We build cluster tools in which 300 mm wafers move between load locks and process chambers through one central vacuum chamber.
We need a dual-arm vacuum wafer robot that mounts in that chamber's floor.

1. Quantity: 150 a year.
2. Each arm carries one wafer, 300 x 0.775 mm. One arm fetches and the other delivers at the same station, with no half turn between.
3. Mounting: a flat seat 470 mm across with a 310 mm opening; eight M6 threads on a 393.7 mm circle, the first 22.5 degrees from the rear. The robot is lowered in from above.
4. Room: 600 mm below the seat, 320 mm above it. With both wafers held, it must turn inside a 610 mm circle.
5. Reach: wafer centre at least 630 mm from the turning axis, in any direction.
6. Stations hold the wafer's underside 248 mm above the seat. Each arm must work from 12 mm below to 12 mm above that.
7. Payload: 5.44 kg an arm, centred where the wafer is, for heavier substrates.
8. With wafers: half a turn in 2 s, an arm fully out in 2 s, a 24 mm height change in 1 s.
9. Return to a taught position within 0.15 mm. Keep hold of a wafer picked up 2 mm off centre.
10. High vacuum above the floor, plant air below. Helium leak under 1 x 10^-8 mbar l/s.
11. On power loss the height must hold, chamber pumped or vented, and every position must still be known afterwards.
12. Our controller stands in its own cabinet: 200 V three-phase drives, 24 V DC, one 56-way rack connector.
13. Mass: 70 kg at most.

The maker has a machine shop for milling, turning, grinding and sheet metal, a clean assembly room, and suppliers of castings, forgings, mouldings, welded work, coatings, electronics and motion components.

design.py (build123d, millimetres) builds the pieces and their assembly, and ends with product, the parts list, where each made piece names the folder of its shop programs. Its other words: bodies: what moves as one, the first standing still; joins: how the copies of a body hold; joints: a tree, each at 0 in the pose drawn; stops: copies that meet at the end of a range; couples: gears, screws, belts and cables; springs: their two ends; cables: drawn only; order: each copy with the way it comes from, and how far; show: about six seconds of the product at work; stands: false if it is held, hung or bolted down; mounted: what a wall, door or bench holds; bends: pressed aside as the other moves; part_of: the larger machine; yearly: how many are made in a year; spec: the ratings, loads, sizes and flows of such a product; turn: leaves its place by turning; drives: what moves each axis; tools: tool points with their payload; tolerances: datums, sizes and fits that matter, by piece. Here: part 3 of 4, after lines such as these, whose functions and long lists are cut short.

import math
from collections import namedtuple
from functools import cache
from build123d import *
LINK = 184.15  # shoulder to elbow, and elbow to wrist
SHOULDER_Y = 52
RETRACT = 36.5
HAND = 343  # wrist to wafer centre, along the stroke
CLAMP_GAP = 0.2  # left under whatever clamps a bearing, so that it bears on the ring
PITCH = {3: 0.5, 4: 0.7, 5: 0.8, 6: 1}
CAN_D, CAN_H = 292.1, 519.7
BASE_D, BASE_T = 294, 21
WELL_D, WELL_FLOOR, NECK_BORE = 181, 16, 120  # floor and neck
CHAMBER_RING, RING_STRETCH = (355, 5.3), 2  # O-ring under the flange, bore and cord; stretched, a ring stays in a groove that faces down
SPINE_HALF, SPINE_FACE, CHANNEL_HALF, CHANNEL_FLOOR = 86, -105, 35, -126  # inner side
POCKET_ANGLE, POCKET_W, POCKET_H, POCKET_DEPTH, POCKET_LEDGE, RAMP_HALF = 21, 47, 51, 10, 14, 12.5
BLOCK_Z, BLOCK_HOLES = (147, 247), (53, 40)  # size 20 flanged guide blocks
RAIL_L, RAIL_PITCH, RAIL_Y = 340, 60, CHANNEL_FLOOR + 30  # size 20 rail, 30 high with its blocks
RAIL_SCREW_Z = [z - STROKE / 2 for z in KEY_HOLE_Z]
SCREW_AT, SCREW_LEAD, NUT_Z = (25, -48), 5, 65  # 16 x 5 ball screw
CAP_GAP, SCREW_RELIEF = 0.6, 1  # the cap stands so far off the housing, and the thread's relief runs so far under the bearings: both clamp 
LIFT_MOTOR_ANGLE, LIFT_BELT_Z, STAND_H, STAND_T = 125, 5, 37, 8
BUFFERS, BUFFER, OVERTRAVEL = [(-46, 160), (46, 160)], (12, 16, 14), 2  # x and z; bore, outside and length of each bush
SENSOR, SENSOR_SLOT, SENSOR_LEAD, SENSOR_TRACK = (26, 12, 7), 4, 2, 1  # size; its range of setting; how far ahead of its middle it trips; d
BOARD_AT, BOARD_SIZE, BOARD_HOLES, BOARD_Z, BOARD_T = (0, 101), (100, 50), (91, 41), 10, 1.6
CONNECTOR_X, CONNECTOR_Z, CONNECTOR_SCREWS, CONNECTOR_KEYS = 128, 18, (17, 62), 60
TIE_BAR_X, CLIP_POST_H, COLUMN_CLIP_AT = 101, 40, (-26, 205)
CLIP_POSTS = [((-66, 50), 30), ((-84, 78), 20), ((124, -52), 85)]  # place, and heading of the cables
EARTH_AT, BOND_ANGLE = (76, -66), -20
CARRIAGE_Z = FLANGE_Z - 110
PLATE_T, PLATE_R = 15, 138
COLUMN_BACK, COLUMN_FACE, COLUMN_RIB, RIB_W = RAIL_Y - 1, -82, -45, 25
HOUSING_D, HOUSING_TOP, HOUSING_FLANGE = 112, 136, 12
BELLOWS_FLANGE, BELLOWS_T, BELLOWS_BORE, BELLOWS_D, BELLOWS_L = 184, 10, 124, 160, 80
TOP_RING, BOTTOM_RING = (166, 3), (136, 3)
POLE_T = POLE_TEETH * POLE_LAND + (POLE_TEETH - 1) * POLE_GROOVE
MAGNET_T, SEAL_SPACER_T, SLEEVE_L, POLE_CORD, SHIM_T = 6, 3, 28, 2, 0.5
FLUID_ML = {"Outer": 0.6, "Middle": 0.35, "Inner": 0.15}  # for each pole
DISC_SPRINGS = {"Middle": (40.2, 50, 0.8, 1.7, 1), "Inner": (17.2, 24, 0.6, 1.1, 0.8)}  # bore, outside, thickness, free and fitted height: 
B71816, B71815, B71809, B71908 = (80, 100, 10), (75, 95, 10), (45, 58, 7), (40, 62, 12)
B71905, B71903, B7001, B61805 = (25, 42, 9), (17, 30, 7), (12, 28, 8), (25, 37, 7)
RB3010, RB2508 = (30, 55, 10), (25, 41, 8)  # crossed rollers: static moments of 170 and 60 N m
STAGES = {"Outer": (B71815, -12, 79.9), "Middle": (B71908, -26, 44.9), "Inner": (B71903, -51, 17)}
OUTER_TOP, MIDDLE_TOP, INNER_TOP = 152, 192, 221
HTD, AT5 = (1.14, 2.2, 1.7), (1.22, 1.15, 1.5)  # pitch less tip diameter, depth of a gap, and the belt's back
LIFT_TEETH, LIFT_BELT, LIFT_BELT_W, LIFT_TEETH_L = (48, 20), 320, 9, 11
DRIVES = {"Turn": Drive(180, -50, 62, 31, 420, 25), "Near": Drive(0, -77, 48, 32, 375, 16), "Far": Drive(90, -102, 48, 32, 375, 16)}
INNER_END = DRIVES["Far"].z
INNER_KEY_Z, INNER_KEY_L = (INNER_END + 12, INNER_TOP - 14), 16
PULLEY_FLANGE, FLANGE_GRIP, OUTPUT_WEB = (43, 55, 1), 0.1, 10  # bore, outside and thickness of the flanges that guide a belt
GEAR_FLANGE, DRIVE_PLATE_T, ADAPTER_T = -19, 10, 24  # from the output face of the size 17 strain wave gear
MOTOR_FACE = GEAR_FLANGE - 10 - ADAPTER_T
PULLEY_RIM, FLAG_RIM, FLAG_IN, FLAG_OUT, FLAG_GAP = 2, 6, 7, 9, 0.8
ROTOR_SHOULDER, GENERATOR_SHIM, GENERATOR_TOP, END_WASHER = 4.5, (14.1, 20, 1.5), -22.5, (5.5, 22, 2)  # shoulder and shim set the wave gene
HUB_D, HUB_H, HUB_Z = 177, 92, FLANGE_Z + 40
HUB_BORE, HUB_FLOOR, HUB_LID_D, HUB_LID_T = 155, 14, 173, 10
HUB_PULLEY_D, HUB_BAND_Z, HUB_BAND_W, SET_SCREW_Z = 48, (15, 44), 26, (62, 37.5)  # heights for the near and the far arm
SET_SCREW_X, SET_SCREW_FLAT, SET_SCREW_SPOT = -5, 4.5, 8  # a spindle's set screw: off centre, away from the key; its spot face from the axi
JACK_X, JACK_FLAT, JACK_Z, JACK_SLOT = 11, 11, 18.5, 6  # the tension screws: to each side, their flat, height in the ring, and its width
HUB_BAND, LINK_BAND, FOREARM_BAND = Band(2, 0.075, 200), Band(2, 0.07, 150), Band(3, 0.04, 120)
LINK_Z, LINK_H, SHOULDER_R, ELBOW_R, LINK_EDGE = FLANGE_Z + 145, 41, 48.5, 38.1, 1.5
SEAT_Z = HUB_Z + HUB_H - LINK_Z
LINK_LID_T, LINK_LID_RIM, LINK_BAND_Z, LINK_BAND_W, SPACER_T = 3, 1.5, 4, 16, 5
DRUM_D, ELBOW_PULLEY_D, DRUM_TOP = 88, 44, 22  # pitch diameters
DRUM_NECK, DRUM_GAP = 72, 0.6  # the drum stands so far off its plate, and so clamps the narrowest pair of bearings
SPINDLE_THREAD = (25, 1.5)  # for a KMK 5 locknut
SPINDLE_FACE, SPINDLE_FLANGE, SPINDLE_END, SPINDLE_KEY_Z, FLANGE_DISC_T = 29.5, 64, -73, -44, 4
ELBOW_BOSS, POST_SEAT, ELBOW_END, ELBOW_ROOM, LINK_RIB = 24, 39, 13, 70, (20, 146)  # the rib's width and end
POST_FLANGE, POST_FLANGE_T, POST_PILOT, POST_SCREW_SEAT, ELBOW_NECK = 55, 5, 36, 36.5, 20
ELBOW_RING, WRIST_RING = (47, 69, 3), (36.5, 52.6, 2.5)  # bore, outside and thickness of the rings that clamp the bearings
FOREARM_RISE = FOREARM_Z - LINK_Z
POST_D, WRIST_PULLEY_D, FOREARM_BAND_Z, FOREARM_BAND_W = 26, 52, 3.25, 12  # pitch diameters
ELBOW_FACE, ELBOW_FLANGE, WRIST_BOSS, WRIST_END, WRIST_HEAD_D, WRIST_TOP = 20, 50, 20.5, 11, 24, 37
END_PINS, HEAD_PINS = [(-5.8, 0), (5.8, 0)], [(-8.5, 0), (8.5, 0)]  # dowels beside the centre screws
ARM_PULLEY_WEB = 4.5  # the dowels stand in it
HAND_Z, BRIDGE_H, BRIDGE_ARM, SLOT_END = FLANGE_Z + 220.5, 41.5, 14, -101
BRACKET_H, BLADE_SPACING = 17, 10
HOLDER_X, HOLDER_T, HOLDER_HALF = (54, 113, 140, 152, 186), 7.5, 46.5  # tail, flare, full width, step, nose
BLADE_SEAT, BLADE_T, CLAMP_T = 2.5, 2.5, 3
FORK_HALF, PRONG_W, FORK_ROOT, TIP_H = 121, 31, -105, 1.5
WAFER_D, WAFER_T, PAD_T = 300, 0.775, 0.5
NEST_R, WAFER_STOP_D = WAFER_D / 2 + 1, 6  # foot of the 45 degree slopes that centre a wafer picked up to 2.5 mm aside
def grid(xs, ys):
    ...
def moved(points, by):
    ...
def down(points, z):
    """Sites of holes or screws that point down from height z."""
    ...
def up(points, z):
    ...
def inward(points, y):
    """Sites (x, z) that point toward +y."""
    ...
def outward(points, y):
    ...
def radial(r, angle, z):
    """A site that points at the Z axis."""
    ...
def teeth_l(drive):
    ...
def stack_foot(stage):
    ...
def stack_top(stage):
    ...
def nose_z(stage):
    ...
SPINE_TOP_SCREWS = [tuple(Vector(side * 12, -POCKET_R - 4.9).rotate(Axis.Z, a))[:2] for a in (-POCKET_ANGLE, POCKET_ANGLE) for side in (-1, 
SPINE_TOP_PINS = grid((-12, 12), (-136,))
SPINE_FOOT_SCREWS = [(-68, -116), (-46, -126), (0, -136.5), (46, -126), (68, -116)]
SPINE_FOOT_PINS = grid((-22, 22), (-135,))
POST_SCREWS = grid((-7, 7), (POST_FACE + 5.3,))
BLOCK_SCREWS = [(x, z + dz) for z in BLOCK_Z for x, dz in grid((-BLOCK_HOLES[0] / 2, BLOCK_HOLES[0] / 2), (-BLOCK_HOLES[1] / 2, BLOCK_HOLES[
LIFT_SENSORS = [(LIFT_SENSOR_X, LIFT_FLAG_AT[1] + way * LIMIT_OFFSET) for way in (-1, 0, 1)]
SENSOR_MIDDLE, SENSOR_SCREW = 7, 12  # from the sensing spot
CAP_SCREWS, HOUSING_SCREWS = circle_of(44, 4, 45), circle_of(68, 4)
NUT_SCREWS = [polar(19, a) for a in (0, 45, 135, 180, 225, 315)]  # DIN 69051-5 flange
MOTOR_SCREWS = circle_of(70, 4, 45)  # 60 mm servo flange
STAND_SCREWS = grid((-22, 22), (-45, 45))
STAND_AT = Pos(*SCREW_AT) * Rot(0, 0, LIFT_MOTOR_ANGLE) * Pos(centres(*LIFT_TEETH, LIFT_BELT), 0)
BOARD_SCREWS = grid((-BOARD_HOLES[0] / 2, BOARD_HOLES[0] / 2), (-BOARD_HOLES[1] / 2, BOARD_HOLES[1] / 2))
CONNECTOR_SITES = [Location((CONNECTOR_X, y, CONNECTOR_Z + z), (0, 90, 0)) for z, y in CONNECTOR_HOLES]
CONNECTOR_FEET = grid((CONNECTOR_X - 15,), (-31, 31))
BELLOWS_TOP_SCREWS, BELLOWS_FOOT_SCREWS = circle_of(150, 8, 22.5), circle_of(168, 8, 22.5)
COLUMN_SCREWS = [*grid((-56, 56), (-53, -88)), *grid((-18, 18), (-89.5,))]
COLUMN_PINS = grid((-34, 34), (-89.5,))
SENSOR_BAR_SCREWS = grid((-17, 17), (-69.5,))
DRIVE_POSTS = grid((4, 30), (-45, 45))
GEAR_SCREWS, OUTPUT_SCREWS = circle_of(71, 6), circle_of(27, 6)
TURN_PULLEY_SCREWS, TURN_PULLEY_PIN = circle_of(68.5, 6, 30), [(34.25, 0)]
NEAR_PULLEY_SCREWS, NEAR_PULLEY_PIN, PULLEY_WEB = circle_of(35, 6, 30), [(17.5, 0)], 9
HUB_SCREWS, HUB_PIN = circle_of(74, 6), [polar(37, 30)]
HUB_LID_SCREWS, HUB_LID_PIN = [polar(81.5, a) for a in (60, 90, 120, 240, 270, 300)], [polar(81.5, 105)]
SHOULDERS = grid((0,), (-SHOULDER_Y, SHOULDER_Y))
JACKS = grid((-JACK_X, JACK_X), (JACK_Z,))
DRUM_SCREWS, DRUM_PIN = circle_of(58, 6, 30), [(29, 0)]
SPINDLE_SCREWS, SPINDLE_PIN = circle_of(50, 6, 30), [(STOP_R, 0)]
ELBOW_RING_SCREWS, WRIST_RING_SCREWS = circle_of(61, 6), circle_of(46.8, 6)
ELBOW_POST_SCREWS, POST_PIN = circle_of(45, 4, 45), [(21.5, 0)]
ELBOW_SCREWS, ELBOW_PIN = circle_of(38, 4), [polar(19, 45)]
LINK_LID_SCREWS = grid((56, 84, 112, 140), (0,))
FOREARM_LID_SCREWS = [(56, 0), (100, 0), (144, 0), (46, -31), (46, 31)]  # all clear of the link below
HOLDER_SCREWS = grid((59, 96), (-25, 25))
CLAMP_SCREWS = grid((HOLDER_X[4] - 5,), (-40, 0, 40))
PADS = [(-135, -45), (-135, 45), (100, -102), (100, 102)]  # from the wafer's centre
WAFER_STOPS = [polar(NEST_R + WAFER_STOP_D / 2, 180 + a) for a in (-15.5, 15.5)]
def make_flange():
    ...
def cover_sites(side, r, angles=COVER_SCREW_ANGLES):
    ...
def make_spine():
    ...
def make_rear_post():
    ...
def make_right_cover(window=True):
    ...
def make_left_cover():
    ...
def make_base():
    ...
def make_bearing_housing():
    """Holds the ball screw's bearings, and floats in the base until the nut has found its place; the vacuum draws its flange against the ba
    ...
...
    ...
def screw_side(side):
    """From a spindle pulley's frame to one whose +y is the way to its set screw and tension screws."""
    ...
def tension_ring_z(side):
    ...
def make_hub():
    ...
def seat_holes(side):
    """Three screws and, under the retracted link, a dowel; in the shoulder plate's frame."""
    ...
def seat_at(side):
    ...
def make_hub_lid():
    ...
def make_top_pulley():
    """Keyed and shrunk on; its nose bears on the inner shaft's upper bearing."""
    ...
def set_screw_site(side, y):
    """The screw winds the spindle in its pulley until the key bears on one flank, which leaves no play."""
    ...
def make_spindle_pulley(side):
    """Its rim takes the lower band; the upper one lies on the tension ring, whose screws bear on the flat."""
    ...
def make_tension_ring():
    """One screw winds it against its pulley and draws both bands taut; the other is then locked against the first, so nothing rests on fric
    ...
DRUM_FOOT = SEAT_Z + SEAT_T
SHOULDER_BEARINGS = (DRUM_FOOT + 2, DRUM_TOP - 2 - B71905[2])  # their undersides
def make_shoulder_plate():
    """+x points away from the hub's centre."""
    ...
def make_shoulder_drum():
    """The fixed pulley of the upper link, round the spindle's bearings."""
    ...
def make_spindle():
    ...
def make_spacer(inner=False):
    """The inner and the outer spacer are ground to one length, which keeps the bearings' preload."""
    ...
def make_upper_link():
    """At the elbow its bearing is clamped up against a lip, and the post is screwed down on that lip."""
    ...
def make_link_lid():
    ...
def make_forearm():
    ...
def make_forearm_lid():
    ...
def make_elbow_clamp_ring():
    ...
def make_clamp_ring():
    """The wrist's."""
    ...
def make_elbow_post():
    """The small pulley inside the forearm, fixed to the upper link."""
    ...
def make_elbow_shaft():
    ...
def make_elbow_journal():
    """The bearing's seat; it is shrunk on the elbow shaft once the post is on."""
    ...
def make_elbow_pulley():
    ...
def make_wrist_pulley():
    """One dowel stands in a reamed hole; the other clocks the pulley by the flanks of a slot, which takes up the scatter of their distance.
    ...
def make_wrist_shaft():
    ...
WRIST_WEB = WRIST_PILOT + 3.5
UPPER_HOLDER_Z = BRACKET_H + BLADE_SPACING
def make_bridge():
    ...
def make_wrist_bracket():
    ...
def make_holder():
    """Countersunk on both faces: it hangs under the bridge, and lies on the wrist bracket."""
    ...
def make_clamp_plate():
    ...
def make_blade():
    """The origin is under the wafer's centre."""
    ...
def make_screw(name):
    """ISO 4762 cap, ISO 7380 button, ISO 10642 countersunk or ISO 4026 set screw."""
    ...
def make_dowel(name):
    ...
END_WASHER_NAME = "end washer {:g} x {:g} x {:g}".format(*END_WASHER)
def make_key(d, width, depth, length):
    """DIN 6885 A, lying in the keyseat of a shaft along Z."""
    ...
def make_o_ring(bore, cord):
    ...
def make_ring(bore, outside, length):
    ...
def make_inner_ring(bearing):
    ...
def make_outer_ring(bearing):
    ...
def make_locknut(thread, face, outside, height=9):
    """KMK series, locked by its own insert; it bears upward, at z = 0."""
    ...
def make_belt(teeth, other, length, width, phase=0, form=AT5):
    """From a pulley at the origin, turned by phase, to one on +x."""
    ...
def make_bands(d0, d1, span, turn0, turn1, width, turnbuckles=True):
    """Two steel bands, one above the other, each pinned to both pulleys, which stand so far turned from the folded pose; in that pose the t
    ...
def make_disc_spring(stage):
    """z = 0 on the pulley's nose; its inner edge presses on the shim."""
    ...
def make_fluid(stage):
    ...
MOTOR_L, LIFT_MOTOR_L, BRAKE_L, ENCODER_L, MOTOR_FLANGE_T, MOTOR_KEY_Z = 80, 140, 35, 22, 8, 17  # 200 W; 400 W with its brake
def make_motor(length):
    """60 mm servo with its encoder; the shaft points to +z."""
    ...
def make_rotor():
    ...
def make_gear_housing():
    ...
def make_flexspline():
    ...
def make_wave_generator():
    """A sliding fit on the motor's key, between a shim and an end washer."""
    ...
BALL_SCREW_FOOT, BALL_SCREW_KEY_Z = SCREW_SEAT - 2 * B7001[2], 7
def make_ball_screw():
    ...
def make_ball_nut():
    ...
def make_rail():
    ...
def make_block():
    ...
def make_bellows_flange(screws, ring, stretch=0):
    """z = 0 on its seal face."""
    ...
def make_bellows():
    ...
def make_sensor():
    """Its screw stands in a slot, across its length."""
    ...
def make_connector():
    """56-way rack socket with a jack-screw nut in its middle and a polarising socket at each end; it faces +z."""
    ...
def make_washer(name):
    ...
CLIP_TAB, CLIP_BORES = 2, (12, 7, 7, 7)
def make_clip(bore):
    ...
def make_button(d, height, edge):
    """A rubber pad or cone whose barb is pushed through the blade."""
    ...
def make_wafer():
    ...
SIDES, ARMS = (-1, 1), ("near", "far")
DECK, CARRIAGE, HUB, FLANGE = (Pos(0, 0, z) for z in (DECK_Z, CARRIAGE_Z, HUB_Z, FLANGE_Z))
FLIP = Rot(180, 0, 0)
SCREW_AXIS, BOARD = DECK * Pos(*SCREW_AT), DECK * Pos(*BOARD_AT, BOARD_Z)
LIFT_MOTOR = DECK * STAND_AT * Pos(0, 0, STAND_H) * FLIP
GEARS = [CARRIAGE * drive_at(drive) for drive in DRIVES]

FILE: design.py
MOTORS = [gear * Pos(0, 0, MOTOR_FACE) for gear in GEARS]
HEADINGS = [Rot(0, 0, side * (90 + RETRACT)) for side in SIDES]
NEAR_SHAFT, FAR_SHAFT = (CARRIAGE * heading for heading in HEADINGS)
SHAFTS = [CARRIAGE, NEAR_SHAFT, FAR_SHAFT]
SPINDLE_PULLEYS = [HUB * Pos(*at) * heading for at, heading in zip(SHOULDERS, HEADINGS)]
SEATS = [Pos(0, 0, LINK_Z) * seat_at(side) for side in SIDES]
LINKS = [Pos(*at, LINK_Z) * heading for at, heading in zip(SHOULDERS, HEADINGS)]
ELBOWS = [link * Pos(LINK, 0) for link in LINKS]
ELBOW_SHAFTS = [elbow * Rot(0, 0, 180 - side * 2 * RETRACT) for elbow, side in zip(ELBOWS, SIDES)]
FOREARMS = [shaft * Pos(0, 0, FOREARM_RISE) for shaft in ELBOW_SHAFTS]
WRISTS = [forearm * Pos(LINK, 0) for forearm in FOREARMS]
WRIST_SHAFTS = [wrist * Rot(0, 0, side * RETRACT) for wrist, side in zip(WRISTS, SIDES)]
WRIST_X = WRISTS[0].position.X
HANDS = [Pos(WRIST_X, side * SHOULDER_Y, HAND_Z) for side in SIDES]
HOLDERS = [Pos(WRIST_X, 0, HAND_Z + z) for z in (UPPER_HOLDER_Z, BRACKET_H)]
BLADES = [holder * Pos(HAND, 0, BLADE_SEAT) for holder in HOLDERS]
MIRRORED = [Location(), FLIP]  # the far arm's bands and belt are the near arm's, turned over
HOME_SENSORS = [CARRIAGE * outward([(0, z)], y)[0] * Rot(0, 0, 180) for y, z in map(home_sensor, DRIVES)]
SENSORS = HOME_SENSORS + [DECK * site for site in outward(LIFT_SENSORS, SPINE_FACE - SENSOR_TRACK)]
CONNECTOR = DECK * Location((CONNECTOR_X, 0, CONNECTOR_Z), (0, 90, 0))
CLIPS = [*(DECK * Pos(*at, CLIP_POST_H) * Rot(0, 0, heading) for at, heading in CLIP_POSTS), DECK * outward([COLUMN_CLIP_AT], COLUMN_FACE)[0] * Rot(0, 0, 90)]
TENSION_RINGS = [pulley * Pos(0, 0, tension_ring_z(side)) * screw_side(side) for pulley, side in zip(SPINDLE_PULLEYS, SIDES)]
BELLOWS_FOOT = CARRIAGE_Z + HOUSING_FLANGE + BELLOWS_T


def on(frames, sites):
    return [frame * site for frame in (frames if isinstance(frames, list) else [frames]) for site in sites]


def heights(*zs):
    return [Pos(0, 0, z) for z in zs]


def pole_places(stage, lift=0):
    return on(CARRIAGE, [Pos(0, 0, stack_foot(stage) + lift), Pos(0, 0, stack_top(stage) - lift) * FLIP])


AIR_SCREWS = {  # they go in with thread locker
    "Housing screw": ("ISO4762 M5x16", on(SCREW_AXIS, up(HOUSING_SCREWS, 5 - BASE_T))),
    "Cap screw": ("ISO10642 M4x12", on(SCREW_AXIS, up(CAP_SCREWS, -BASE_T - 4))),
    "Nut screw": ("ISO4762 M5x20", on(SCREW_AXIS, up(NUT_SCREWS, NUT_Z - 10))),
    "Stand screw": ("ISO4762 M5x16", on(DECK * STAND_AT, down(STAND_SCREWS, STAND_T + 1))),
    "Motor screw": ("ISO4762 M5x16", on([*MOTORS, LIFT_MOTOR], up(MOTOR_SCREWS, -MOTOR_FLANGE_T))),
    "Pulley set screw": ("ISO4026 M4x6", [DECK * STAND_AT * radial(MOTOR_HUB_D / 2, 90, MOTOR_SET_SCREW_Z)]),
    "Board screw": ("ISO4762 M3x16", on(BOARD, down(BOARD_SCREWS, BOARD_T))),
    "Bracket screw": ("ISO4762 M4x12", on(DECK, down(CONNECTOR_FEET, 4))),
    "Connector screw": ("ISO7380 M3x10", on(DECK, [site * Pos(0, 0, 3) for site in CONNECTOR_SITES])),
    "Earth screw": ("ISO4762 M4x8", on(DECK, down([EARTH_AT], 1.5))),
    "Clip post screw": ("ISO4762 M4x50", on(CLIPS[:3], heights(CLIP_TAB))),
    "Column clip screw": ("ISO4762 M4x8", on(CLIPS[3], heights(CLIP_TAB))),
    "Spine foot screw": ("ISO4762 M6x25", on(DECK, up(SPINE_FOOT_SCREWS, 7 - BASE_T))),
    "Post foot screw": ("ISO4762 M5x25", on(DECK, up(POST_SCREWS, 6 - BASE_T))),
    "Flange screw": ("ISO7380 M5x25", on(FLANGE, up(SPINE_TOP_SCREWS + POST_SCREWS, -POCKET_LEDGE))),
    "Block screw": ("ISO4762 M6x16", on(DECK, inward(BLOCK_SCREWS, CHANNEL_FLOOR - 8))),
    "Cover screw": ("ISO10642 M3x8", on(DECK, cover_sites(1, CAN_D / 2) + cover_sites(-1, CAN_D / 2))),
    "Sensor screw": ("ISO4762 M3x8", on(SENSORS, down([(SENSOR_SCREW, 0)], SENSOR[2] - 3.5))),
    "Rail screw": ("ISO4762 M5x20", on(DECK, inward(grid((0,), RAIL_SCREW_Z), RAIL_Y - 9))),
    "Nut bracket screw": ("ISO4762 M6x20", on(DECK, inward(NUT_BRACKET_SITES, COLUMN_BACK + 7))),
    "Sensor bar screw": ("ISO4762 M4x16", on(CARRIAGE, inward(SENSOR_BAR_SCREWS, COLUMN_BACK + 7))),
    "Flag screw": ("ISO7380 M4x8", [DECK * LIFT_FLAG]),
    "Column screw": ("ISO4762 M6x20", on(CARRIAGE, down(COLUMN_SCREWS, -7))),
    "Bellows foot screw": ("ISO4762 M5x30", on(CARRIAGE, up(BELLOWS_FOOT_SCREWS, 5 - PLATE_T))),
    **{f"{drive} post screw": (f"ISO4762 M6x{10 * math.ceil((PLATE_T + post_length(drive) + 9) / 10)}", on(gear, down(DRIVE_POSTS, 1.6 - drive_at(drive).position.Z)))
       for drive, gear in zip(DRIVES, GEARS)},
    "Gear screw": ("ISO4762 M4x35", on(GEARS, up(GEAR_SCREWS, MOTOR_FACE + 7))),
    "Generator screw": ("ISO4762 M5x12", on(GEARS, heights(GENERATOR_TOP + END_WASHER[2]))),
    "Output screw": ("ISO4762 M5x16", on(GEARS, down(OUTPUT_SCREWS, OUTPUT_WEB))),
    "Turn pulley screw": ("ISO4762 M3x16", on(CARRIAGE, up(TURN_PULLEY_SCREWS, STAGES["Middle"][1] - PULLEY_WEB))),
    "Near pulley screw": ("ISO4762 M3x16", on(NEAR_SHAFT, up(NEAR_PULLEY_SCREWS, STAGES["Inner"][1] - PULLEY_WEB))),
}

VACUUM_SCREWS = {  # drilled through, so that no air is trapped under them, and silver-plated against galling; drawn solid
    "Bellows top screw": ("ISO4762 M5x12", on(FLANGE, down(BELLOWS_TOP_SCREWS, WELL_FLOOR - 8))),
    "Inner shaft screw": ("ISO4762 M5x12", on(FAR_SHAFT, up([(0, 0)], INNER_END - END_WASHER[2]) + down([(0, 0)], INNER_TOP + END_WASHER[2]))),
    "Hub screw": ("ISO4762 M5x12", on(HUB, down(HUB_SCREWS, HUB_FLOOR - 6))),
    "Hub lid screw": ("ISO4762 M4x12", on(HUB, down(HUB_LID_SCREWS, HUB_H - 5))),
    "Tension screw": ("ISO4026 M5x8", on(TENSION_RINGS, outward(JACKS, JACK_FLAT + 8))),
    "Spindle set screw": ("ISO4026 M6x10", [at * set_screw_site(side, SET_SCREW_FLAT + 10) for at, side in zip(SPINDLE_PULLEYS, SIDES)]),
    "Shoulder plate screw": ("ISO4762 M5x12", [seat * site for seat, side in zip(SEATS, SIDES) for site in down(seat_holes(side)[0], DRUM_FOOT - 5)]),
    "Drum screw": ("ISO10642 M4x16", on(SEATS, up(DRUM_SCREWS, SEAT_Z))),
    "Spindle screw": ("ISO7380 M4x10", on(LINKS, up(SPINDLE_SCREWS, SPINDLE_FACE - FLANGE_DISC_T))),
    "Link lid screw": ("ISO10642 M3x8", on(LINKS, up(LINK_LID_SCREWS, 0))),
    "Elbow post screw": ("ISO7380 M3x8", on(ELBOWS, up(ELBOW_POST_SCREWS, POST_SCREW_SEAT))),
    "Elbow ring screw": ("ISO10642 M3x10", on(ELBOWS, up(ELBOW_RING_SCREWS, ELBOW_BOSS - ELBOW_RING[2]))),
    "Elbow pulley screw": ("ISO7380 M6x12", on(ELBOW_SHAFTS, up([(0, 0)], ELBOW_END - ARM_PULLEY_WEB))),
    "Elbow shaft screw": ("ISO7380 M4x10", on(FOREARMS, up(ELBOW_SCREWS, ELBOW_FACE - FLANGE_DISC_T))),
    "Forearm lid screw": ("ISO10642 M3x8", on(FOREARMS, up(FOREARM_LID_SCREWS, 0))),
    "Wrist ring screw": ("ISO7380 M3x8", on(WRISTS, up(WRIST_RING_SCREWS, WRIST_BOSS - WRIST_RING[2]))),
    "Wrist pulley screw": ("ISO7380 M5x12", on(WRIST_SHAFTS, up([(0, 0)], WRIST_END - ARM_PULLEY_WEB))),
    "Hand screw": ("ISO4762 M6x10", on(HANDS, down([(0, 0)], WRIST_WEB))),
    "Holder screw": ("ISO10642 M4x14", on(HOLDERS[0], up(HOLDER_SCREWS, 0)) + on(HOLDERS[1], down(HOLDER_SCREWS, HOLDER_T))),
    "Blade screw": ("ISO10642 M3x8", on(HOLDERS, down(CLAMP_SCREWS, HOLDER_T))),
}
SCREWS = AIR_SCREWS | VACUUM_SCREWS
AIR_DOWELS = {  # ISO 8734 pins are hardened, and magnetic
    "Tie bar": ("ISO2338 6x60", on(DECK, outward([(TIE_BAR_X, CONNECTOR_Z)], -31))),
    "Spine foot dowel": ("ISO2338 6x24", on(DECK, down(SPINE_FOOT_PINS, -15))),
    "Spine top dowel": ("ISO2338 6x16", on(FLANGE, down(SPINE_TOP_PINS, -9))),
    "Column dowel": ("ISO2338 6x20", on(CARRIAGE, down(COLUMN_PINS, -PLATE_T - 9))),
    "Nut bracket dowel": ("ISO2338 6x24", on(DECK, outward(NUT_PIN_SITES, COLUMN_BACK))),
    "Buffer pin": ("ISO8734 12x30", on(DECK, inward(BUFFERS, COLUMN_FACE))),
    "Home flag": ("ISO8734 4x16", [shaft * flag_site(drive) * Pos(0, 0, -FLAG_IN) for shaft, drive in zip(SHAFTS, DRIVES)]),
    "Shaft pulley dowel": ("ISO8734 3x12", on(CARRIAGE, up(TURN_PULLEY_PIN, STAGES["Middle"][1] + 6)) + on(NEAR_SHAFT, up(NEAR_PULLEY_PIN, STAGES["Inner"][1] + 6))),
}
VACUUM_DOWELS = {  # a flat along each lets the air out of its hole; drawn round
    "Hub dowel": ("ISO8734 4x16", on(CARRIAGE, down(HUB_PIN, OUTER_TOP - 7))),
    "Hub lid dowel": ("ISO8734 4x14", on(HUB, down(HUB_LID_PIN, HUB_H - HUB_LID_T - 7))),
    "Shoulder plate dowel": ("ISO8734 6x14", [seat * down(seat_holes(side)[1], SEAT_Z - HUB_LID_T)[0] for seat, side in zip(SEATS, SIDES)]),
    "Drum dowel": ("ISO8734 4x12", on(SEATS, up(DRUM_PIN, DRUM_FOOT + DRUM_GAP + 6))),
    "Stop pin": ("ISO8734 4x16", on(LINKS, up(SPINDLE_PIN, SPINDLE_FACE + 6.5))),
    "Elbow post dowel": ("ISO8734 3x8", on(ELBOWS, down(POST_PIN, POST_SEAT - 4))),
    "Elbow pulley dowel": ("ISO8734 3x10", on(ELBOW_SHAFTS, up(END_PINS, ELBOW_END + CLAMP_GAP + 6))),
    "Elbow shaft dowel": ("ISO8734 3x10", on(FOREARMS, up(ELBOW_PIN, ELBOW_FACE + 6.5))),
    "Wrist pulley dowel": ("ISO8734 3x10", on(WRIST_SHAFTS, up(HEAD_PINS, WRIST_END + CLAMP_GAP + 6))),
    "Hand dowel": ("ISO8734 3x8", on(WRIST_SHAFTS, down(HEAD_PINS, WRIST_TOP - 4.5))),
}
DOWELS = AIR_DOWELS | VACUUM_DOWELS
WASHERS = {
    "Generator shim": ("shim ring DIN 988 14 x 20 x 1.5", on(MOTORS, heights(ROTOR_SHOULDER))),
    "Generator washer": (END_WASHER_NAME, on(GEARS, heights(GENERATOR_TOP))),
    "Inner shaft washer": (END_WASHER_NAME, on(FAR_SHAFT, up([(0, 0)], INNER_END) + down([(0, 0)], INNER_TOP))),
    "Stand washer": ("ISO7089 M5", on(DECK * STAND_AT, down(STAND_SCREWS, STAND_T))),
    "Earth washer": ("toothed washer DIN 6798 A 4.3", on(DECK, down([EARTH_AT], 0))),
    "Post washer": ("ISO7089 M6", [site for drive, gear in zip(DRIVES, GEARS) for site in on(gear, down(DRIVE_POSTS, -drive_at(drive).position.Z))]),
}
BEARINGS = {  # series with its contact angle (C 15, AC 25, A 30 degrees), sizes, grams, places; those in the vacuum run in PFPE grease; balls, rollers and cages are not drawn
    "Screw": ("7001 A", B7001, 22, on(SCREW_AXIS, heights(SCREW_SEAT - B7001[2], BALL_SCREW_FOOT))),
    "Turn top": ("71816", B71816, 150, on(CARRIAGE, heights(HOUSING_TOP - B71816[2]))),
    "Turn foot": ("71815", B71815, 140, on(CARRIAGE, heights(STAGES["Outer"][1]))),
    "Middle top": ("71809 C", B71809, 40, on(CARRIAGE, heights(OUTER_TOP - B71809[2]))),
    "Middle foot": ("71908 C", B71908, 110, on(CARRIAGE, heights(STAGES["Middle"][1]))),
    "Inner shaft": ("71903 C", B71903, 17, on(CARRIAGE, heights(MIDDLE_TOP - B71903[2], STAGES["Inner"][1]))),
    "Steady": ("61805 C3", B61805, 22, on(SPINDLE_PULLEYS, heights(HUB_FLOOR - B61805[2]))),
    "Shoulder": ("71905 AC", B71905, 42, on(SEATS, heights(*SHOULDER_BEARINGS))),
    "Elbow": ("RB3010", RB3010, 120, on(ELBOWS, heights(ELBOW_BOSS))),
    "Wrist": ("RB2508", RB2508, 50, on(WRISTS, heights(WRIST_BOSS))),
}


def each(places, piece):
    return [place * piece for place in places]


def screws(name):
    return each(SCREWS[name][1], make_screw(SCREWS[name][0]))


def dowels(name):
    return each(DOWELS[name][1], make_dowel(DOWELS[name][0]))


def washers(name):
    return each(WASHERS[name][1], make_washer(WASHERS[name][0]))


def inner_rings(name):
    return each(BEARINGS[name][3], make_inner_ring(BEARINGS[name][1]))


def outer_rings(name):
    return each(BEARINGS[name][3], make_outer_ring(BEARINGS[name][1]))


def pole_ring(stage):
    return STAGES[stage][0][1] - 1.5 * POLE_CORD, POLE_CORD


def sleeve_ring(stage):
    return STAGES[stage][0][0] - 1.5 * POLE_CORD, POLE_CORD


def magnet_size(stage):
    bearing, _, running = STAGES[stage]
    return round(running + 5), bearing[1] - 0.2, MAGNET_T


def belt_at(drive):
    return CARRIAGE * Pos(0, 0, DRIVES[drive].z + teeth_l(drive) / 2) * Rot(0, 0, DRIVES[drive].angle)


def drive_belt(drive, phase=0):
    _, _, teeth, pinion, length, width = DRIVES[drive]
    return make_belt(teeth, pinion, length, width, phase)


def flange_places():
    return [gear * Pos(0, 0, z) for gear, drive in zip(GEARS, DRIVES) for z in (PULLEY_RIM - PULLEY_FLANGE[2], PULLEY_RIM + teeth_l(drive))]


if __name__ == "__main__":
    assembly = Compound(children=[
        FLANGE * make_flange(),  # Flange-1
        DECK * make_spine(),  # Spine-1
        DECK * make_rear_post(),  # Rear post-1
        DECK * make_base(),  # Base-1
        DECK * make_right_cover(),  # Right cover-1
        DECK * make_left_cover(),  # Left cover-1
        FLANGE * Pos(0, 0, CHAMBER_RING[1] / 4) * make_o_ring(*CHAMBER_RING),  # Chamber seal-1
        DECK * make_connector_bracket(),  # Connector bracket-1
        CONNECTOR * make_connector(),  # Connector-1
        BOARD * make_board(),  # Board-1
        *each(on(BOARD, down(BOARD_SCREWS, -BOARD_Z)), make_ring(3.2, 6, BOARD_Z)),  # Board spacer
        DECK * Pos(*EARTH_AT, 0.5) * make_ring(4.3, 9, 1),  # Earth lug-1
        *each(on(CLIPS[:3], heights(-CLIP_POST_H)), make_ring(4.3, 8, CLIP_POST_H)),  # Clip post
        CLIPS[0] * make_clip(CLIP_BORES[0]),  # Motor cable clip-1
        *each(CLIPS[1:], make_clip(CLIP_BORES[1])),  # Sensor cable clip
        *each(SENSORS, make_sensor()),  # Sensor

        SCREW_AXIS * make_bearing_housing(),  # Bearing housing-1
        SCREW_AXIS * Pos(0, 0, -BASE_T) * make_bearing_cap(),  # Bearing cap-1
        SCREW_AXIS * make_ball_screw(),  # Ball screw-1
        SCREW_AXIS * Pos(0, 0, NUT_Z) * make_ball_nut(),  # Ball nut-1
        SCREW_AXIS * Pos(0, 0, NUT_Z) * make_nut_bracket(),  # Nut bracket-1
        SCREW_AXIS * Pos(0, 0, BALL_SCREW_FOOT) * make_locknut(12, 18, 22),  # Screw locknut-1
        SCREW_AXIS * make_screw_pulley(),  # Screw pulley-1
        SCREW_AXIS * Pos(0, 0, BALL_SCREW_KEY_Z) * make_key(12, 4, 2.5, 16),  # Screw key-1
        DECK * STAND_AT * make_motor_stand(),  # Motor stand-1
        DECK * STAND_AT * make_motor_pulley(),  # Motor pulley-1
        LIFT_MOTOR * make_motor(LIFT_MOTOR_L),  # Lift motor-1
        LIFT_MOTOR * make_rotor(),  # Lift rotor-1
        SCREW_AXIS * Pos(0, 0, LIFT_BELT_Z + LIFT_TEETH_L / 2) * Rot(0, 0, LIFT_MOTOR_ANGLE) * make_belt(*LIFT_TEETH, LIFT_BELT, LIFT_BELT_W, -LIFT_MOTOR_ANGLE, HTD),  # Lift belt-1
        *each(on(DECK, heights(*BLOCK_Z)), make_block()),  # Guide block
        DECK * make_rail(),  # Rail-1
        DECK * make_column(),  # Column-1
        *each(on(DECK, inward(BUFFERS, COLUMN_BACK)), make_ring(BUFFER[0] - 0.4, *BUFFER[1:])),  # Buffer
        DECK * LIFT_FLAG * make_lift_flag(),  # Lift flag-1
        CARRIAGE * make_carriage_plate(),  # Carriage plate-1
        CARRIAGE * make_sensor_bar(),  # Sensor bar-1

        FLANGE * Pos(0, 0, 2) * FLIP * make_bellows_flange(BELLOWS_TOP_SCREWS, TOP_RING),  # Bellows top flange-1
        Pos(0, 0, BELLOWS_FOOT) * make_bellows(),  # Bellows-1
        CARRIAGE * Pos(0, 0, HOUSING_FLANGE) * make_bellows_flange(BELLOWS_FOOT_SCREWS, BOTTOM_RING, RING_STRETCH),  # Bellows foot flange-1
        FLANGE * Pos(0, 0, 2 - 0.375 * TOP_RING[1]) * make_o_ring(*TOP_RING),  # Bellows top seal-1
        CARRIAGE * Pos(0, 0, HOUSING_FLANGE + 0.375 * BOTTOM_RING[1]) * make_o_ring(*BOTTOM_RING),  # Bellows foot seal-1
        CARRIAGE * make_seal_housing(),  # Seal housing-1
        CARRIAGE * make_outer_shaft(),  # Outer shaft-1
        NEAR_SHAFT * make_middle_shaft(),  # Middle shaft-1
        FAR_SHAFT * make_inner_shaft(),  # Inner shaft-1
        CARRIAGE * Pos(0, 0, sleeve_z("Outer")) * make_sleeve("Outer"),  # Outer sleeve-1
        CARRIAGE * Pos(0, 0, sleeve_z("Middle")) * make_sleeve("Middle"),  # Middle sleeve-1
        CARRIAGE * Pos(0, 0, sleeve_seal_z("Outer")) * make_o_ring(*sleeve_ring("Outer")),  # Outer sleeve seal-1
        CARRIAGE * Pos(0, 0, sleeve_seal_z("Middle")) * make_o_ring(*sleeve_ring("Middle")),  # Middle sleeve seal-1
        *each(pole_places("Outer"), make_pole("Outer")),  # Outer pole
        *each(pole_places("Outer", POLE_T / 2), make_o_ring(*pole_ring("Outer"))),  # Outer pole seal
        CARRIAGE * Pos(0, 0, stack_foot("Outer") + POLE_T) * make_ring(*magnet_size("Outer")),  # Outer magnet-1
        *each(pole_places("Outer"), make_fluid("Outer")),  # Outer fluid
        CARRIAGE * Pos(0, 0, stack_foot("Outer") - SEAL_SPACER_T) * make_seal_spacer("Outer"),  # Outer spacer-1
        CARRIAGE * Pos(0, 0, STAGES["Outer"][1] - SHIM_T) * make_shim("Outer"),  # Outer shim-1
        *each(pole_places("Middle"), make_pole("Middle")),  # Middle pole
        *each(pole_places("Middle", POLE_T / 2), make_o_ring(*pole_ring("Middle"))),  # Middle pole seal
        CARRIAGE * Pos(0, 0, stack_foot("Middle") + POLE_T) * make_ring(*magnet_size("Middle")),  # Middle magnet-1
        *each(pole_places("Middle"), make_fluid("Middle")),  # Middle fluid
        CARRIAGE * Pos(0, 0, stack_foot("Middle") - SEAL_SPACER_T) * make_seal_spacer("Middle"),  # Middle spacer-1
        CARRIAGE * Pos(0, 0, STAGES["Middle"][1] - SHIM_T) * make_shim("Middle"),  # Middle shim-1
        CARRIAGE * Pos(0, 0, nose_z("Middle")) * make_disc_spring("Middle"),  # Middle spring-1
        *each(pole_places("Inner"), make_pole("Inner")),  # Inner pole
        *each(pole_places("Inner", POLE_T / 2), make_o_ring(*pole_ring("Inner"))),  # Inner pole seal
        CARRIAGE * Pos(0, 0, stack_foot("Inner") + POLE_T) * make_ring(*magnet_size("Inner")),  # Inner magnet-1
        *each(pole_places("Inner"), make_fluid("Inner")),  # Inner fluid
        CARRIAGE * Pos(0, 0, stack_foot("Inner") - SEAL_SPACER_T) * make_seal_spacer("Inner"),  # Inner spacer-1
        CARRIAGE * Pos(0, 0, STAGES["Inner"][1] - SHIM_T) * make_shim("Inner"),  # Inner shim-1
        CARRIAGE * Pos(0, 0, nose_z("Inner")) * make_disc_spring("Inner"),  # Inner spring-1
        CARRIAGE * make_turn_pulley(),  # Turn pulley-1
        NEAR_SHAFT * make_near_pulley(),  # Near pulley-1
        FAR_SHAFT * make_far_pulley(),  # Far pulley-1
        *each(on(FAR_SHAFT, heights(*INNER_KEY_Z)), make_key(17, 5, 3, INNER_KEY_L)),  # Inner shaft key
        belt_at("Turn") * drive_belt("Turn"),  # Turn belt-1
        *each([belt_at("Near"), belt_at("Far") * FLIP], drive_belt("Near", -90 - RETRACT)),  # Arm belt
        *each(on(GEARS[0], down(DRIVE_POSTS, GEAR_FLANGE + DRIVE_PLATE_T)), make_drive_post("Turn")),  # Turn post
        *each(on(GEARS[1], down(DRIVE_POSTS, GEAR_FLANGE + DRIVE_PLATE_T)), make_drive_post("Near")),  # Near post
        *each(on(GEARS[2], down(DRIVE_POSTS, GEAR_FLANGE + DRIVE_PLATE_T)), make_drive_post("Far")),  # Far post
        *each(GEARS, make_drive_plate()),  # Drive plate
        GEARS[0] * make_drive_pulley("Turn"),  # Turn drive pulley-1
        *each(GEARS[1:], make_drive_pulley("Near")),  # Drive pulley
        *each(flange_places(), make_pulley_flange()),  # Pulley flange
        *each(GEARS, make_gear_housing()),  # Gear housing
        *each(GEARS, make_flexspline()),  # Flexspline
        *each(GEARS, make_wave_generator()),  # Wave generator
        *each(MOTORS, make_motor_adapter()),  # Motor adapter
        *each(MOTORS, make_motor(MOTOR_L)),  # Motor
        *each(MOTORS, make_rotor()),  # Rotor
        *each(on([*MOTORS, LIFT_MOTOR], heights(MOTOR_KEY_Z)), make_key(14, 5, 3, 20)),  # Motor key

        HUB * make_hub(),  # Hub-1
        HUB * Pos(0, 0, HUB_H - HUB_LID_T) * make_hub_lid(),  # Hub lid-1
        FAR_SHAFT * make_top_pulley(),  # Top pulley-1
        SPINDLE_PULLEYS[0] * make_spindle_pulley(-1),  # Near spindle pulley-1
        SPINDLE_PULLEYS[1] * make_spindle_pulley(1),  # Far spindle pulley-1
        *each(TENSION_RINGS, make_tension_ring()),  # Tension ring
        *each([HUB * Pos(0, 0, z + HUB_BAND_W / 2) * Rot(0, 0, side * 90) * over for z, side, over in zip(HUB_BAND_Z, SIDES, MIRRORED)],
              make_bands(HUB_PULLEY_D, HUB_PULLEY_D, SHOULDER_Y, -RETRACT, -RETRACT, HUB_BAND_W, turnbuckles=False)),  # Hub bands

        *each(SEATS, make_shoulder_plate()),  # Shoulder plate
        *each(SEATS, make_shoulder_drum()),  # Shoulder drum
        *each(on(SEATS, heights(SHOULDER_BEARINGS[0] + B71905[2])), make_spacer()),  # Shoulder spacer
        *each(on(SEATS, heights(SHOULDER_BEARINGS[0] + B71905[2])), make_spacer(inner=True)),  # Spindle spacer
        *each(LINKS, make_spindle()),  # Spindle
        *each(on(LINKS, heights(SPINDLE_KEY_Z)), make_key(17, 5, 3, 25)),  # Spindle key
        *each(on(LINKS, heights(SHOULDER_BEARINGS[0])), make_locknut(25, 32, 38)),  # Spindle locknut
        *each(LINKS, make_upper_link()),  # Upper link
        *each(LINKS, make_link_lid()),  # Link lid
        *each([link * Pos(0, 0, LINK_BAND_Z + LINK_BAND_W / 2) * over for link, over in zip(LINKS, MIRRORED)],
              make_bands(DRUM_D, ELBOW_PULLEY_D, LINK, RETRACT, 2 * RETRACT, LINK_BAND_W)),  # Link bands
        *each(ELBOWS, make_elbow_post()),  # Elbow post
        *each(on(ELBOWS, heights(ELBOW_BOSS)), make_elbow_clamp_ring()),  # Elbow clamp ring
        *each(on(WRISTS, heights(WRIST_BOSS)), make_clamp_ring()),  # Clamp ring
        *each(ELBOW_SHAFTS, make_elbow_shaft()),  # Elbow shaft
        *each(ELBOW_SHAFTS, make_elbow_journal()),  # Elbow journal
        *each(ELBOW_SHAFTS, make_elbow_pulley()),  # Elbow pulley
        *each(FOREARMS, make_forearm()),  # Forearm
        *each(FOREARMS, make_forearm_lid()),  # Forearm lid
        *each([forearm * Pos(0, 0, FOREARM_BAND_Z + FOREARM_BAND_W / 2) * over for forearm, over in zip(FOREARMS, MIRRORED)],
              make_bands(POST_D, WRIST_PULLEY_D, LINK, -2 * RETRACT, -RETRACT, FOREARM_BAND_W)),  # Forearm bands
        *each(WRIST_SHAFTS, make_wrist_shaft()),  # Wrist shaft
        *each(WRIST_SHAFTS, make_wrist_pulley()),  # Wrist pulley
        HANDS[0] * make_bridge(),  # Bridge-1
        HANDS[1] * make_wrist_bracket(),  # Wrist bracket-1
        *each(HOLDERS, make_holder()),  # Blade holder
        *each(on(HOLDERS, heights(BLADE_SEAT - CLAMP_T)), make_clamp_plate()),  # Clamp plate
        *each(BLADES, make_blade()),  # Blade
        *each(on(BLADES, down(PADS, BLADE_T)), make_button(6, PAD_T, 0.2)),  # Wafer pad
        *each(on(BLADES, down(WAFER_STOPS, BLADE_T)), make_button(WAFER_STOP_D, TIP_H, TIP_H)),  # Wafer stop
        BLADES[0] * Pos(0, 0, BLADE_T + PAD_T) * make_wafer(),  # Wafer-1

        *inner_rings("Screw"),  # Screw inner ring
        *outer_rings("Screw"),  # Screw outer ring
        *inner_rings("Turn top"),  # Turn top inner ring
        *outer_rings("Turn top"),  # Turn top outer ring
        *inner_rings("Turn foot"),  # Turn foot inner ring
        *outer_rings("Turn foot"),  # Turn foot outer ring
        *inner_rings("Middle top"),  # Middle top inner ring
        *outer_rings("Middle top"),  # Middle top outer ring
        *inner_rings("Middle foot"),  # Middle foot inner ring
        *outer_rings("Middle foot"),  # Middle foot outer ring
        *inner_rings("Inner shaft"),  # Inner shaft inner ring
        *outer_rings("Inner shaft"),  # Inner shaft outer ring
        *inner_rings("Steady"),  # Steady inner ring
        *outer_rings("Steady"),  # Steady outer ring
        *inner_rings("Shoulder"),  # Shoulder inner ring
        *outer_rings("Shoulder"),  # Shoulder outer ring
        *inner_rings("Elbow"),  # Elbow inner ring
        *outer_rings("Elbow"),  # Elbow outer ring
        *inner_rings("Wrist"),  # Wrist inner ring
        *outer_rings("Wrist"),  # Wrist outer ring
        *dowels("Tie bar"),  # Tie bar
        *dowels("Spine foot dowel"),  # Spine foot dowel
        *dowels("Spine top dowel"),  # Spine top dowel
        *dowels("Column dowel"),  # Column dowel
        *dowels("Buffer pin"),  # Buffer pin
        *dowels("Home flag"),  # Home flag
        *dowels("Shaft pulley dowel"),  # Shaft pulley dowel
        *dowels("Nut bracket dowel"),  # Nut bracket dowel
        *dowels("Hub dowel"),  # Hub dowel
        *dowels("Hub lid dowel"),  # Hub lid dowel
        *dowels("Shoulder plate dowel"),  # Shoulder plate dowel
        *dowels("Drum dowel"),  # Drum dowel
        *dowels("Stop pin"),  # Stop pin
        *dowels("Elbow post dowel"),  # Elbow post dowel
        *dowels("Elbow pulley dowel"),  # Elbow pulley dowel
        *dowels("Elbow shaft dowel"),  # Elbow shaft dowel
        *dowels("Wrist pulley dowel"),  # Wrist pulley dowel
        *dowels("Hand dowel"),  # Hand dowel
        *washers("Stand washer"),  # Stand washer
        *washers("Earth washer"),  # Earth washer
        *washers("Post washer"),  # Post washer
        *washers("Generator shim"),  # Generator shim
        *washers("Generator washer"),  # Generator washer
        *washers("Inner shaft washer"),  # Inner shaft washer
        *screws("Housing screw"),  # Housing screw
        *screws("Cap screw"),  # Cap screw
        *screws("Nut screw"),  # Nut screw
        *screws("Stand screw"),  # Stand screw
        *screws("Motor screw"),  # Motor screw
        *screws("Pulley set screw"),  # Pulley set screw
        *screws("Board screw"),  # Board screw
        *screws("Bracket screw"),  # Bracket screw
        *screws("Connector screw"),  # Connector screw
        *screws("Earth screw"),  # Earth screw
        *screws("Clip post screw"),  # Clip post screw
        *screws("Column clip screw"),  # Column clip screw
        *screws("Spine foot screw"),  # Spine foot screw
        *screws("Post foot screw"),  # Post foot screw
        *screws("Flange screw"),  # Flange screw
        *screws("Block screw"),  # Block screw
        *screws("Cover screw"),  # Cover screw
        *screws("Sensor screw"),  # Sensor screw
        *screws("Rail screw"),  # Rail screw
        *screws("Nut bracket screw"),  # Nut bracket screw
        *screws("Sensor bar screw"),  # Sensor bar screw
        *screws("Flag screw"),  # Flag screw
        *screws("Column screw"),  # Column screw
        *screws("Bellows foot screw"),  # Bellows foot screw
        *screws("Bellows top screw"),  # Bellows top screw
        *screws("Turn post screw"),  # Turn post screw
        *screws("Near post screw"),  # Near post screw
        *screws("Far post screw"),  # Far post screw
        *screws("Gear screw"),  # Gear screw
        *screws("Generator screw"),  # Generator screw
        *screws("Output screw"),  # Output screw
        *screws("Turn pulley screw"),  # Turn pulley screw
        *screws("Near pulley screw"),  # Near pulley screw
        *screws("Inner shaft screw"),  # Inner shaft screw
        *screws("Hub screw"),  # Hub screw
        *screws("Hub lid screw"),  # Hub lid screw
        *screws("Tension screw"),  # Tension screw
        *screws("Spindle set screw"),  # Spindle set screw
        *screws("Shoulder plate screw"),  # Shoulder plate screw
        *screws("Drum screw"),  # Drum screw
        *screws("Spindle screw"),  # Spindle screw
        *screws("Link lid screw"),  # Link lid screw
        *screws("Elbow post screw"),  # Elbow post screw
        *screws("Elbow ring screw"),  # Elbow ring screw
        *screws("Elbow pulley screw"),  # Elbow pulley screw
        *screws("Elbow shaft screw"),  # Elbow shaft screw
        *screws("Forearm lid screw"),  # Forearm lid screw
        *screws("Wrist ring screw"),  # Wrist ring screw
        *screws("Wrist pulley screw"),  # Wrist pulley screw
        *screws("Hand screw"),  # Hand screw
        *screws("Holder screw"),  # Holder screw
        *screws("Blade screw"),  # Blade screw
    ])


# ---- The product
ALUMINIUM, STAINLESS, MAGNETIC, FKM = "aluminium 6061-T6", "stainless steel 304", "stainless steel 430", "rubber FKM"
MADE = {
    ALUMINIUM: ["Flange", "Spine", "Rear post", "Base", "Bearing housing", "Bearing cap", "Connector bracket", "Screw pulley", "Motor pulley", "Motor stand", "Nut bracket", "Column",
                "Carriage plate", "Sensor bar", "Drive plate", "Turn post", "Near post", "Far post", "Motor adapter", "Turn drive pulley", "Drive pulley", "Pulley flange", "Turn pulley",
                "Near pulley", "Far pulley", "Seal housing", "Hub", "Hub lid", "Top pulley", "Shoulder plate", "Shoulder drum", "Upper link", "Link lid", "Forearm", "Forearm lid",
                "Elbow pulley", "Wrist pulley", "Bridge", "Wrist bracket", "Blade holder", "Blade"],
    "aluminium 7075-T6": ["Near spindle pulley", "Far spindle pulley", "Tension ring", "Elbow clamp ring", "Clamp ring"],
    "aluminium 5052-H32": ["Right cover", "Left cover"],
    STAINLESS: ["Outer shaft", "Middle shaft", "Outer shim", "Outer spacer", "Middle spacer", "Inner spacer", "Spindle", "Shoulder spacer", "Spindle spacer", "Elbow post", "Elbow shaft",
                "Elbow journal", "Wrist shaft", "Clamp plate"],
    MAGNETIC: ["Inner shaft", "Outer sleeve", "Middle sleeve", "Outer pole", "Middle pole", "Inner pole", "Lift flag"],
    "FR4": ["Board"],
}
FINISH = {"aluminium": "aluminium", "stainless": "stainless steel", "FR4": "green plastic"}
MOTOR = "AC servo motor 60 mm 200 W 200 V 0.64 Nm with battery-less multi-turn absolute encoder"
LIFT_SERVO = "AC servo motor 60 mm 400 W 200 V 1.27 Nm with battery-less multi-turn absolute encoder and 24 V brake"
GEAR, BALL_SCREW, GUIDE = "strain wave reducer size 17 50:1 with output bearing", "ball screw 16 x 5 with preloaded nut", "linear guide size 20 with two flanged blocks"
BELLOWS = "edge-welded stainless bellows 160 x 124 with flanges"

def bought(name, material, finish, grams=None, **more):
    return {"bought": name, "material": material, "finish": finish, **({"grams": grams} if grams else {}), **more}


def threads(sites, d, depth, pitch=None, male=False):
    return [{"male": male, "d": d, "pitch": pitch or PITCH[d], "from": list(site.position), "to": list((site * Pos(0, 0, -depth)).position)} for site in sites]


def seal(ring):
    return bought(f"ORING {ring[0]:g}x{ring[1]:g}", FKM, "black rubber")


def band_set(width, band, more=""):
    # The strip is 301 in its high-yield temper, with PFPE grease between the plies, which are drawn as one
    return bought(f"pair of pinned high-yield stainless drive bands {width / 2:g} wide, {band.plies} plies of {band.ply:g}, set to {band.tension} N{more}",
                  "stainless spring steel 301", "stainless steel", flexible=True)


pieces = {name: {"folder": name.lower().replace(" ", "_"), "material": material, "finish": FINISH[material.split()[0]]} for material, names in MADE.items() for name in names}
pieces["Spindle"]["threads"] = threads(heights(SHOULDER_BEARINGS[0] - 1.5), SPINDLE_THREAD[0], 7.5, SPINDLE_THREAD[1], male=True)
for name, (size, _) in (SCREWS | WASHERS).items():
    pieces[name] = bought(size + " vented, silver-plated" * (name in VACUUM_SCREWS), STAINLESS, "stainless steel")
for name, (size, _) in DOWELS.items():
    hard = f"hardened stainless dowel pin {size.split()[1]}{' with vent flat' * (name in VACUUM_DOWELS)}, ISO 8734"
    pieces[name] = bought(hard, "stainless steel 420", "stainless steel") if size.startswith("ISO8734") else bought(size, STAINLESS, "stainless steel")
for name, (series, (bore, outside, width), grams, _) in BEARINGS.items():
    kind = {"7": "angular contact ball", "6": "deep groove ball", "R": "preloaded crossed roller"}[series[0]]
    for ring, share in (("inner", 0.35), ("outer", 0.65)):
        pieces[f"{name} {ring} ring"] = bought(f"stainless {kind} bearing {series} {bore}x{outside}x{width}", "stainless steel 420", "steel", round(grams * share))
for stage, sizes in DISC_SPRINGS.items():
    pieces[f"{stage} spring"] = bought("disc spring {:g} x {:g} x {:g}, free height {:g}".format(*sizes), "stainless spring steel 301", "stainless steel", flexible=True)
for stage in STAGES:
    pieces[f"{stage} magnet"] = bought("neodymium ring magnet {:g} x {:g} x {:g}".format(*magnet_size(stage)), "steel", "nickel")
    pieces[f"{stage} pole seal"] = seal(pole_ring(stage))
    pieces[f"{stage} fluid"] = bought(f"magnetic fluid for vacuum seals, 440 G, {FLUID_ML[stage]:g} ml", "PFPE oil", "black paint", flexible=True)
pieces |= {
    "Chamber seal": seal(CHAMBER_RING), "Bellows top seal": seal(TOP_RING), "Bellows foot seal": seal(BOTTOM_RING),
    "Outer sleeve seal": seal(sleeve_ring("Outer")), "Middle sleeve seal": seal(sleeve_ring("Middle")),
    "Middle shim": bought("shim ring DIN 988 40 x 50 x 0.5", STAINLESS, "stainless steel"), "Inner shim": bought("shim ring DIN 988 17 x 24 x 0.5", STAINLESS, "stainless steel"),
    "Connector": bought("56-way rack connector socket 8 A 250 V", "PBT-GF30", "#089a7c plastic", 60),
    "Board spacer": bought("spacer 6 x 3.2 x 10", "brass C360", "nickel"),
    "Clip post": bought("spacer 8 x 4.3 x 40", "aluminium", "aluminium"),
    "Motor cable clip": bought("nylon P-clip 12", "PA6", "black plastic"), "Sensor cable clip": bought("nylon P-clip 7", "PA6", "black plastic"),
    "Earth lug": bought("ring terminal M4 for the earth wire", "copper", "tin"),
    "Sensor": bought("inductive proximity sensor 24 V NPN 26 x 12 x 7 with slotted hole", "PBT-GF30", "#d8a520 plastic", 15),
    "Ball screw": bought(BALL_SCREW, "steel", "steel", 210, threads=threads(heights(BALL_SCREW_FOOT - SCREW_RELIEF), 12, 10 - SCREW_RELIEF, 1, male=True)),
    "Ball nut": bought(BALL_SCREW, "steel", "steel", 190),
    "Screw locknut": bought("self-locking bearing nut KMK 1 M12x1", "steel", "steel", threads=threads(heights(0), 12, 9, 1)),
    "Spindle locknut": bought("self-locking bearing nut KMK 5 M25x1.5", STAINLESS, "stainless steel", threads=threads(heights(0), 25, 9, 1.5)),
    "Screw key": bought("parallel key DIN 6885 4x4x16", "steel", "steel"),
    "Motor key": bought("parallel key DIN 6885 5x5x20", "steel", "steel"),
    "Inner shaft key": bought("parallel key DIN 6885 5x5x16", STAINLESS, "stainless steel"),
    "Spindle key": bought("parallel key DIN 6885 5x5x25", STAINLESS, "stainless steel"),
    "Lift motor": bought(LIFT_SERVO, "aluminium", "black paint", 1400), "Lift rotor": bought(LIFT_SERVO, "steel", "steel", 350),
    "Motor": bought(MOTOR, "aluminium", "black paint", 620), "Rotor": bought(MOTOR, "steel", "steel", 230, threads=threads(heights(30), 5, 12.5)),
    "Gear housing": bought(GEAR, "steel", "steel", 430),
    "Flexspline": bought(GEAR, "steel", "steel", 180, threads=threads(down(OUTPUT_SCREWS, 0), 5, 9)),
    "Wave generator": bought(GEAR, "steel", "steel", 70),
    "Guide block": bought(GUIDE, "steel", "steel", 400, threads=threads(inward(moved(BLOCK_SCREWS[:4], (0, -BLOCK_Z[0])), CHANNEL_FLOOR), 6, 10)),
    "Rail": bought(GUIDE, "steel", "steel", 750),
    "Buffer": bought("polyurethane bush 12 x 16 x 14, 95 Shore A", "TPU", "black rubber"),
    "Bellows top flange": bought(BELLOWS, STAINLESS, "stainless steel", threads=threads(up(BELLOWS_TOP_SCREWS, 0), 5, 9)),
    "Bellows foot flange": bought(BELLOWS, STAINLESS, "stainless steel", threads=threads(up(BELLOWS_FOOT_SCREWS, 0), 5, 9)),
    "Bellows": bought(BELLOWS, STAINLESS, "stainless steel", 380, flexible=True),
    "Lift belt": bought("toothed belt HTD 320-5M-9", "rubber CR", "black rubber"),
    "Turn belt": bought("steel-cord polyurethane toothed belt 25 AT5/420", "TPU", "#c9c5b2 plastic"),
    "Arm belt": bought("steel-cord polyurethane toothed belt 16 AT5/375", "TPU", "#c9c5b2 plastic"),
    "Hub bands": band_set(HUB_BAND_W, HUB_BAND),
    "Link bands": band_set(LINK_BAND_W, LINK_BAND, " with turnbuckles"), "Forearm bands": band_set(FOREARM_BAND_W, FOREARM_BAND, " with turnbuckles"),
    "Wafer pad": bought("push-in wafer pad 6 x 0.5", FKM, "black rubber"), "Wafer stop": bought("push-in conical wafer stop 6 x 1.5", FKM, "black rubber"),
    "Wafer": bought("silicon wafer 300 x 0.775", "glass", "#828795 plastic", 128, prop=True),
}

COUNTS = {name: len(entry[-1]) for name, entry in (SCREWS | DOWELS | WASHERS).items()} | {f"{name} {ring} ring": len(entry[-1]) for name, entry in BEARINGS.items() for ring in ("inner", "outer")}
COUNTS |= {f"{stage} {part}": 2 for stage in STAGES for part in ("pole", "pole seal", "fluid")} | {f"{drive} post": 4 for drive in DRIVES}
COUNTS |= {"Board spacer": 4, "Guide block": 2, "Buffer": 2, "Clip post": 3, "Wafer pad": 8, "Wafer stop": 4, "Pulley flange": 6, "Inner shaft key": 2}
DRIVE_PULLEYS = ["Turn drive pulley-1", "Drive pulley-1", "Drive pulley-2"]


def every(*names):
    return [f"{name}-{k + 1}" for name in names for k in range(COUNTS.get(name, 1))]


def share(index, of, *names):
    """The copies that belong to one of several like arms or drives."""
    counts = {name: COUNTS.get(name, of) // of for name in names}
    return [f"{name}-{index * count + k + 1}" for name, count in counts.items() for k in range(count)]


def arm(index, *names):
    return share(index, 2, *names)


def drive(index, *names):
    return share(index, 3, *names)


def seal_stack(stage):
    return every(f"{stage} pole", f"{stage} pole seal", f"{stage} fluid", f"{stage} magnet", f"{stage} spacer")


bodies = {
    "frame": ["Flange-1"],
    "ball screw": every("Ball screw", "Screw pulley", "Screw key", "Screw locknut", "Screw inner ring"),
    "lift rotor": [*every("Lift rotor", "Motor pulley", "Pulley set screw"), "Motor key-4"],
    "carriage": [*every("Column", "Rail", "Rail screw", "Ball nut", "Nut bracket", "Nut screw", "Nut bracket screw", "Nut bracket dowel", "Buffer", "Buffer pin", "Lift flag", "Flag screw",
                        "Carriage plate", "Column screw", "Column clip screw", "Column dowel", "Sensor bar", "Sensor bar screw", "Seal housing", "Bellows foot flange", "Bellows foot seal",
                        "Bellows foot screw", "Turn top outer ring", "Turn foot outer ring", "Turn belt", "Gear screw", "Post washer",
                        *(f"{d} post" for d in DRIVES), *(f"{d} post screw" for d in DRIVES)), *seal_stack("Outer"), "Arm belt-1", "Arm belt-2", "Sensor cable clip-3",
                 *(c for k in range(3) for c in drive(k, "Drive plate", "Gear housing", "Motor adapter", "Motor") + share(k, 4, "Motor screw")),
                 *(f"{name}-{k}" for name in ("Sensor", "Sensor screw") for k in (1, 2, 3))],
    "hub": [*every("Hub", "Hub lid", "Hub screw", "Hub dowel", "Hub lid screw", "Hub lid dowel", "Outer shaft", "Outer sleeve", "Outer sleeve seal", "Outer shim", "Turn top inner ring",
                   "Turn foot inner ring", "Turn pulley", "Turn pulley screw", "Middle top outer ring", "Middle foot outer ring", "Steady outer ring", "Shoulder outer ring",
                   "Shoulder plate screw", "Shoulder plate dowel", "Drum screw", "Drum dowel"), *seal_stack("Middle"), "Home flag-1", "Shaft pulley dowel-1",
            *(c for k in range(2) for c in arm(k, "Hub bands", "Shoulder plate", "Shoulder drum", "Shoulder spacer"))],
    "middle shaft": [*every("Middle shaft", "Middle sleeve", "Middle sleeve seal", "Middle shim", "Middle spring", "Middle top inner ring", "Middle foot inner ring", "Near pulley",
                            "Near pulley screw", "Inner shaft outer ring"), *seal_stack("Inner"), "Home flag-2", "Shaft pulley dowel-2"],
    "inner shaft": [*every("Inner shaft", "Inner shaft inner ring", "Inner shim", "Inner spring", "Far pulley", "Top pulley", "Inner shaft screw", "Inner shaft washer",
                           "Inner shaft key"), "Home flag-3"],
}
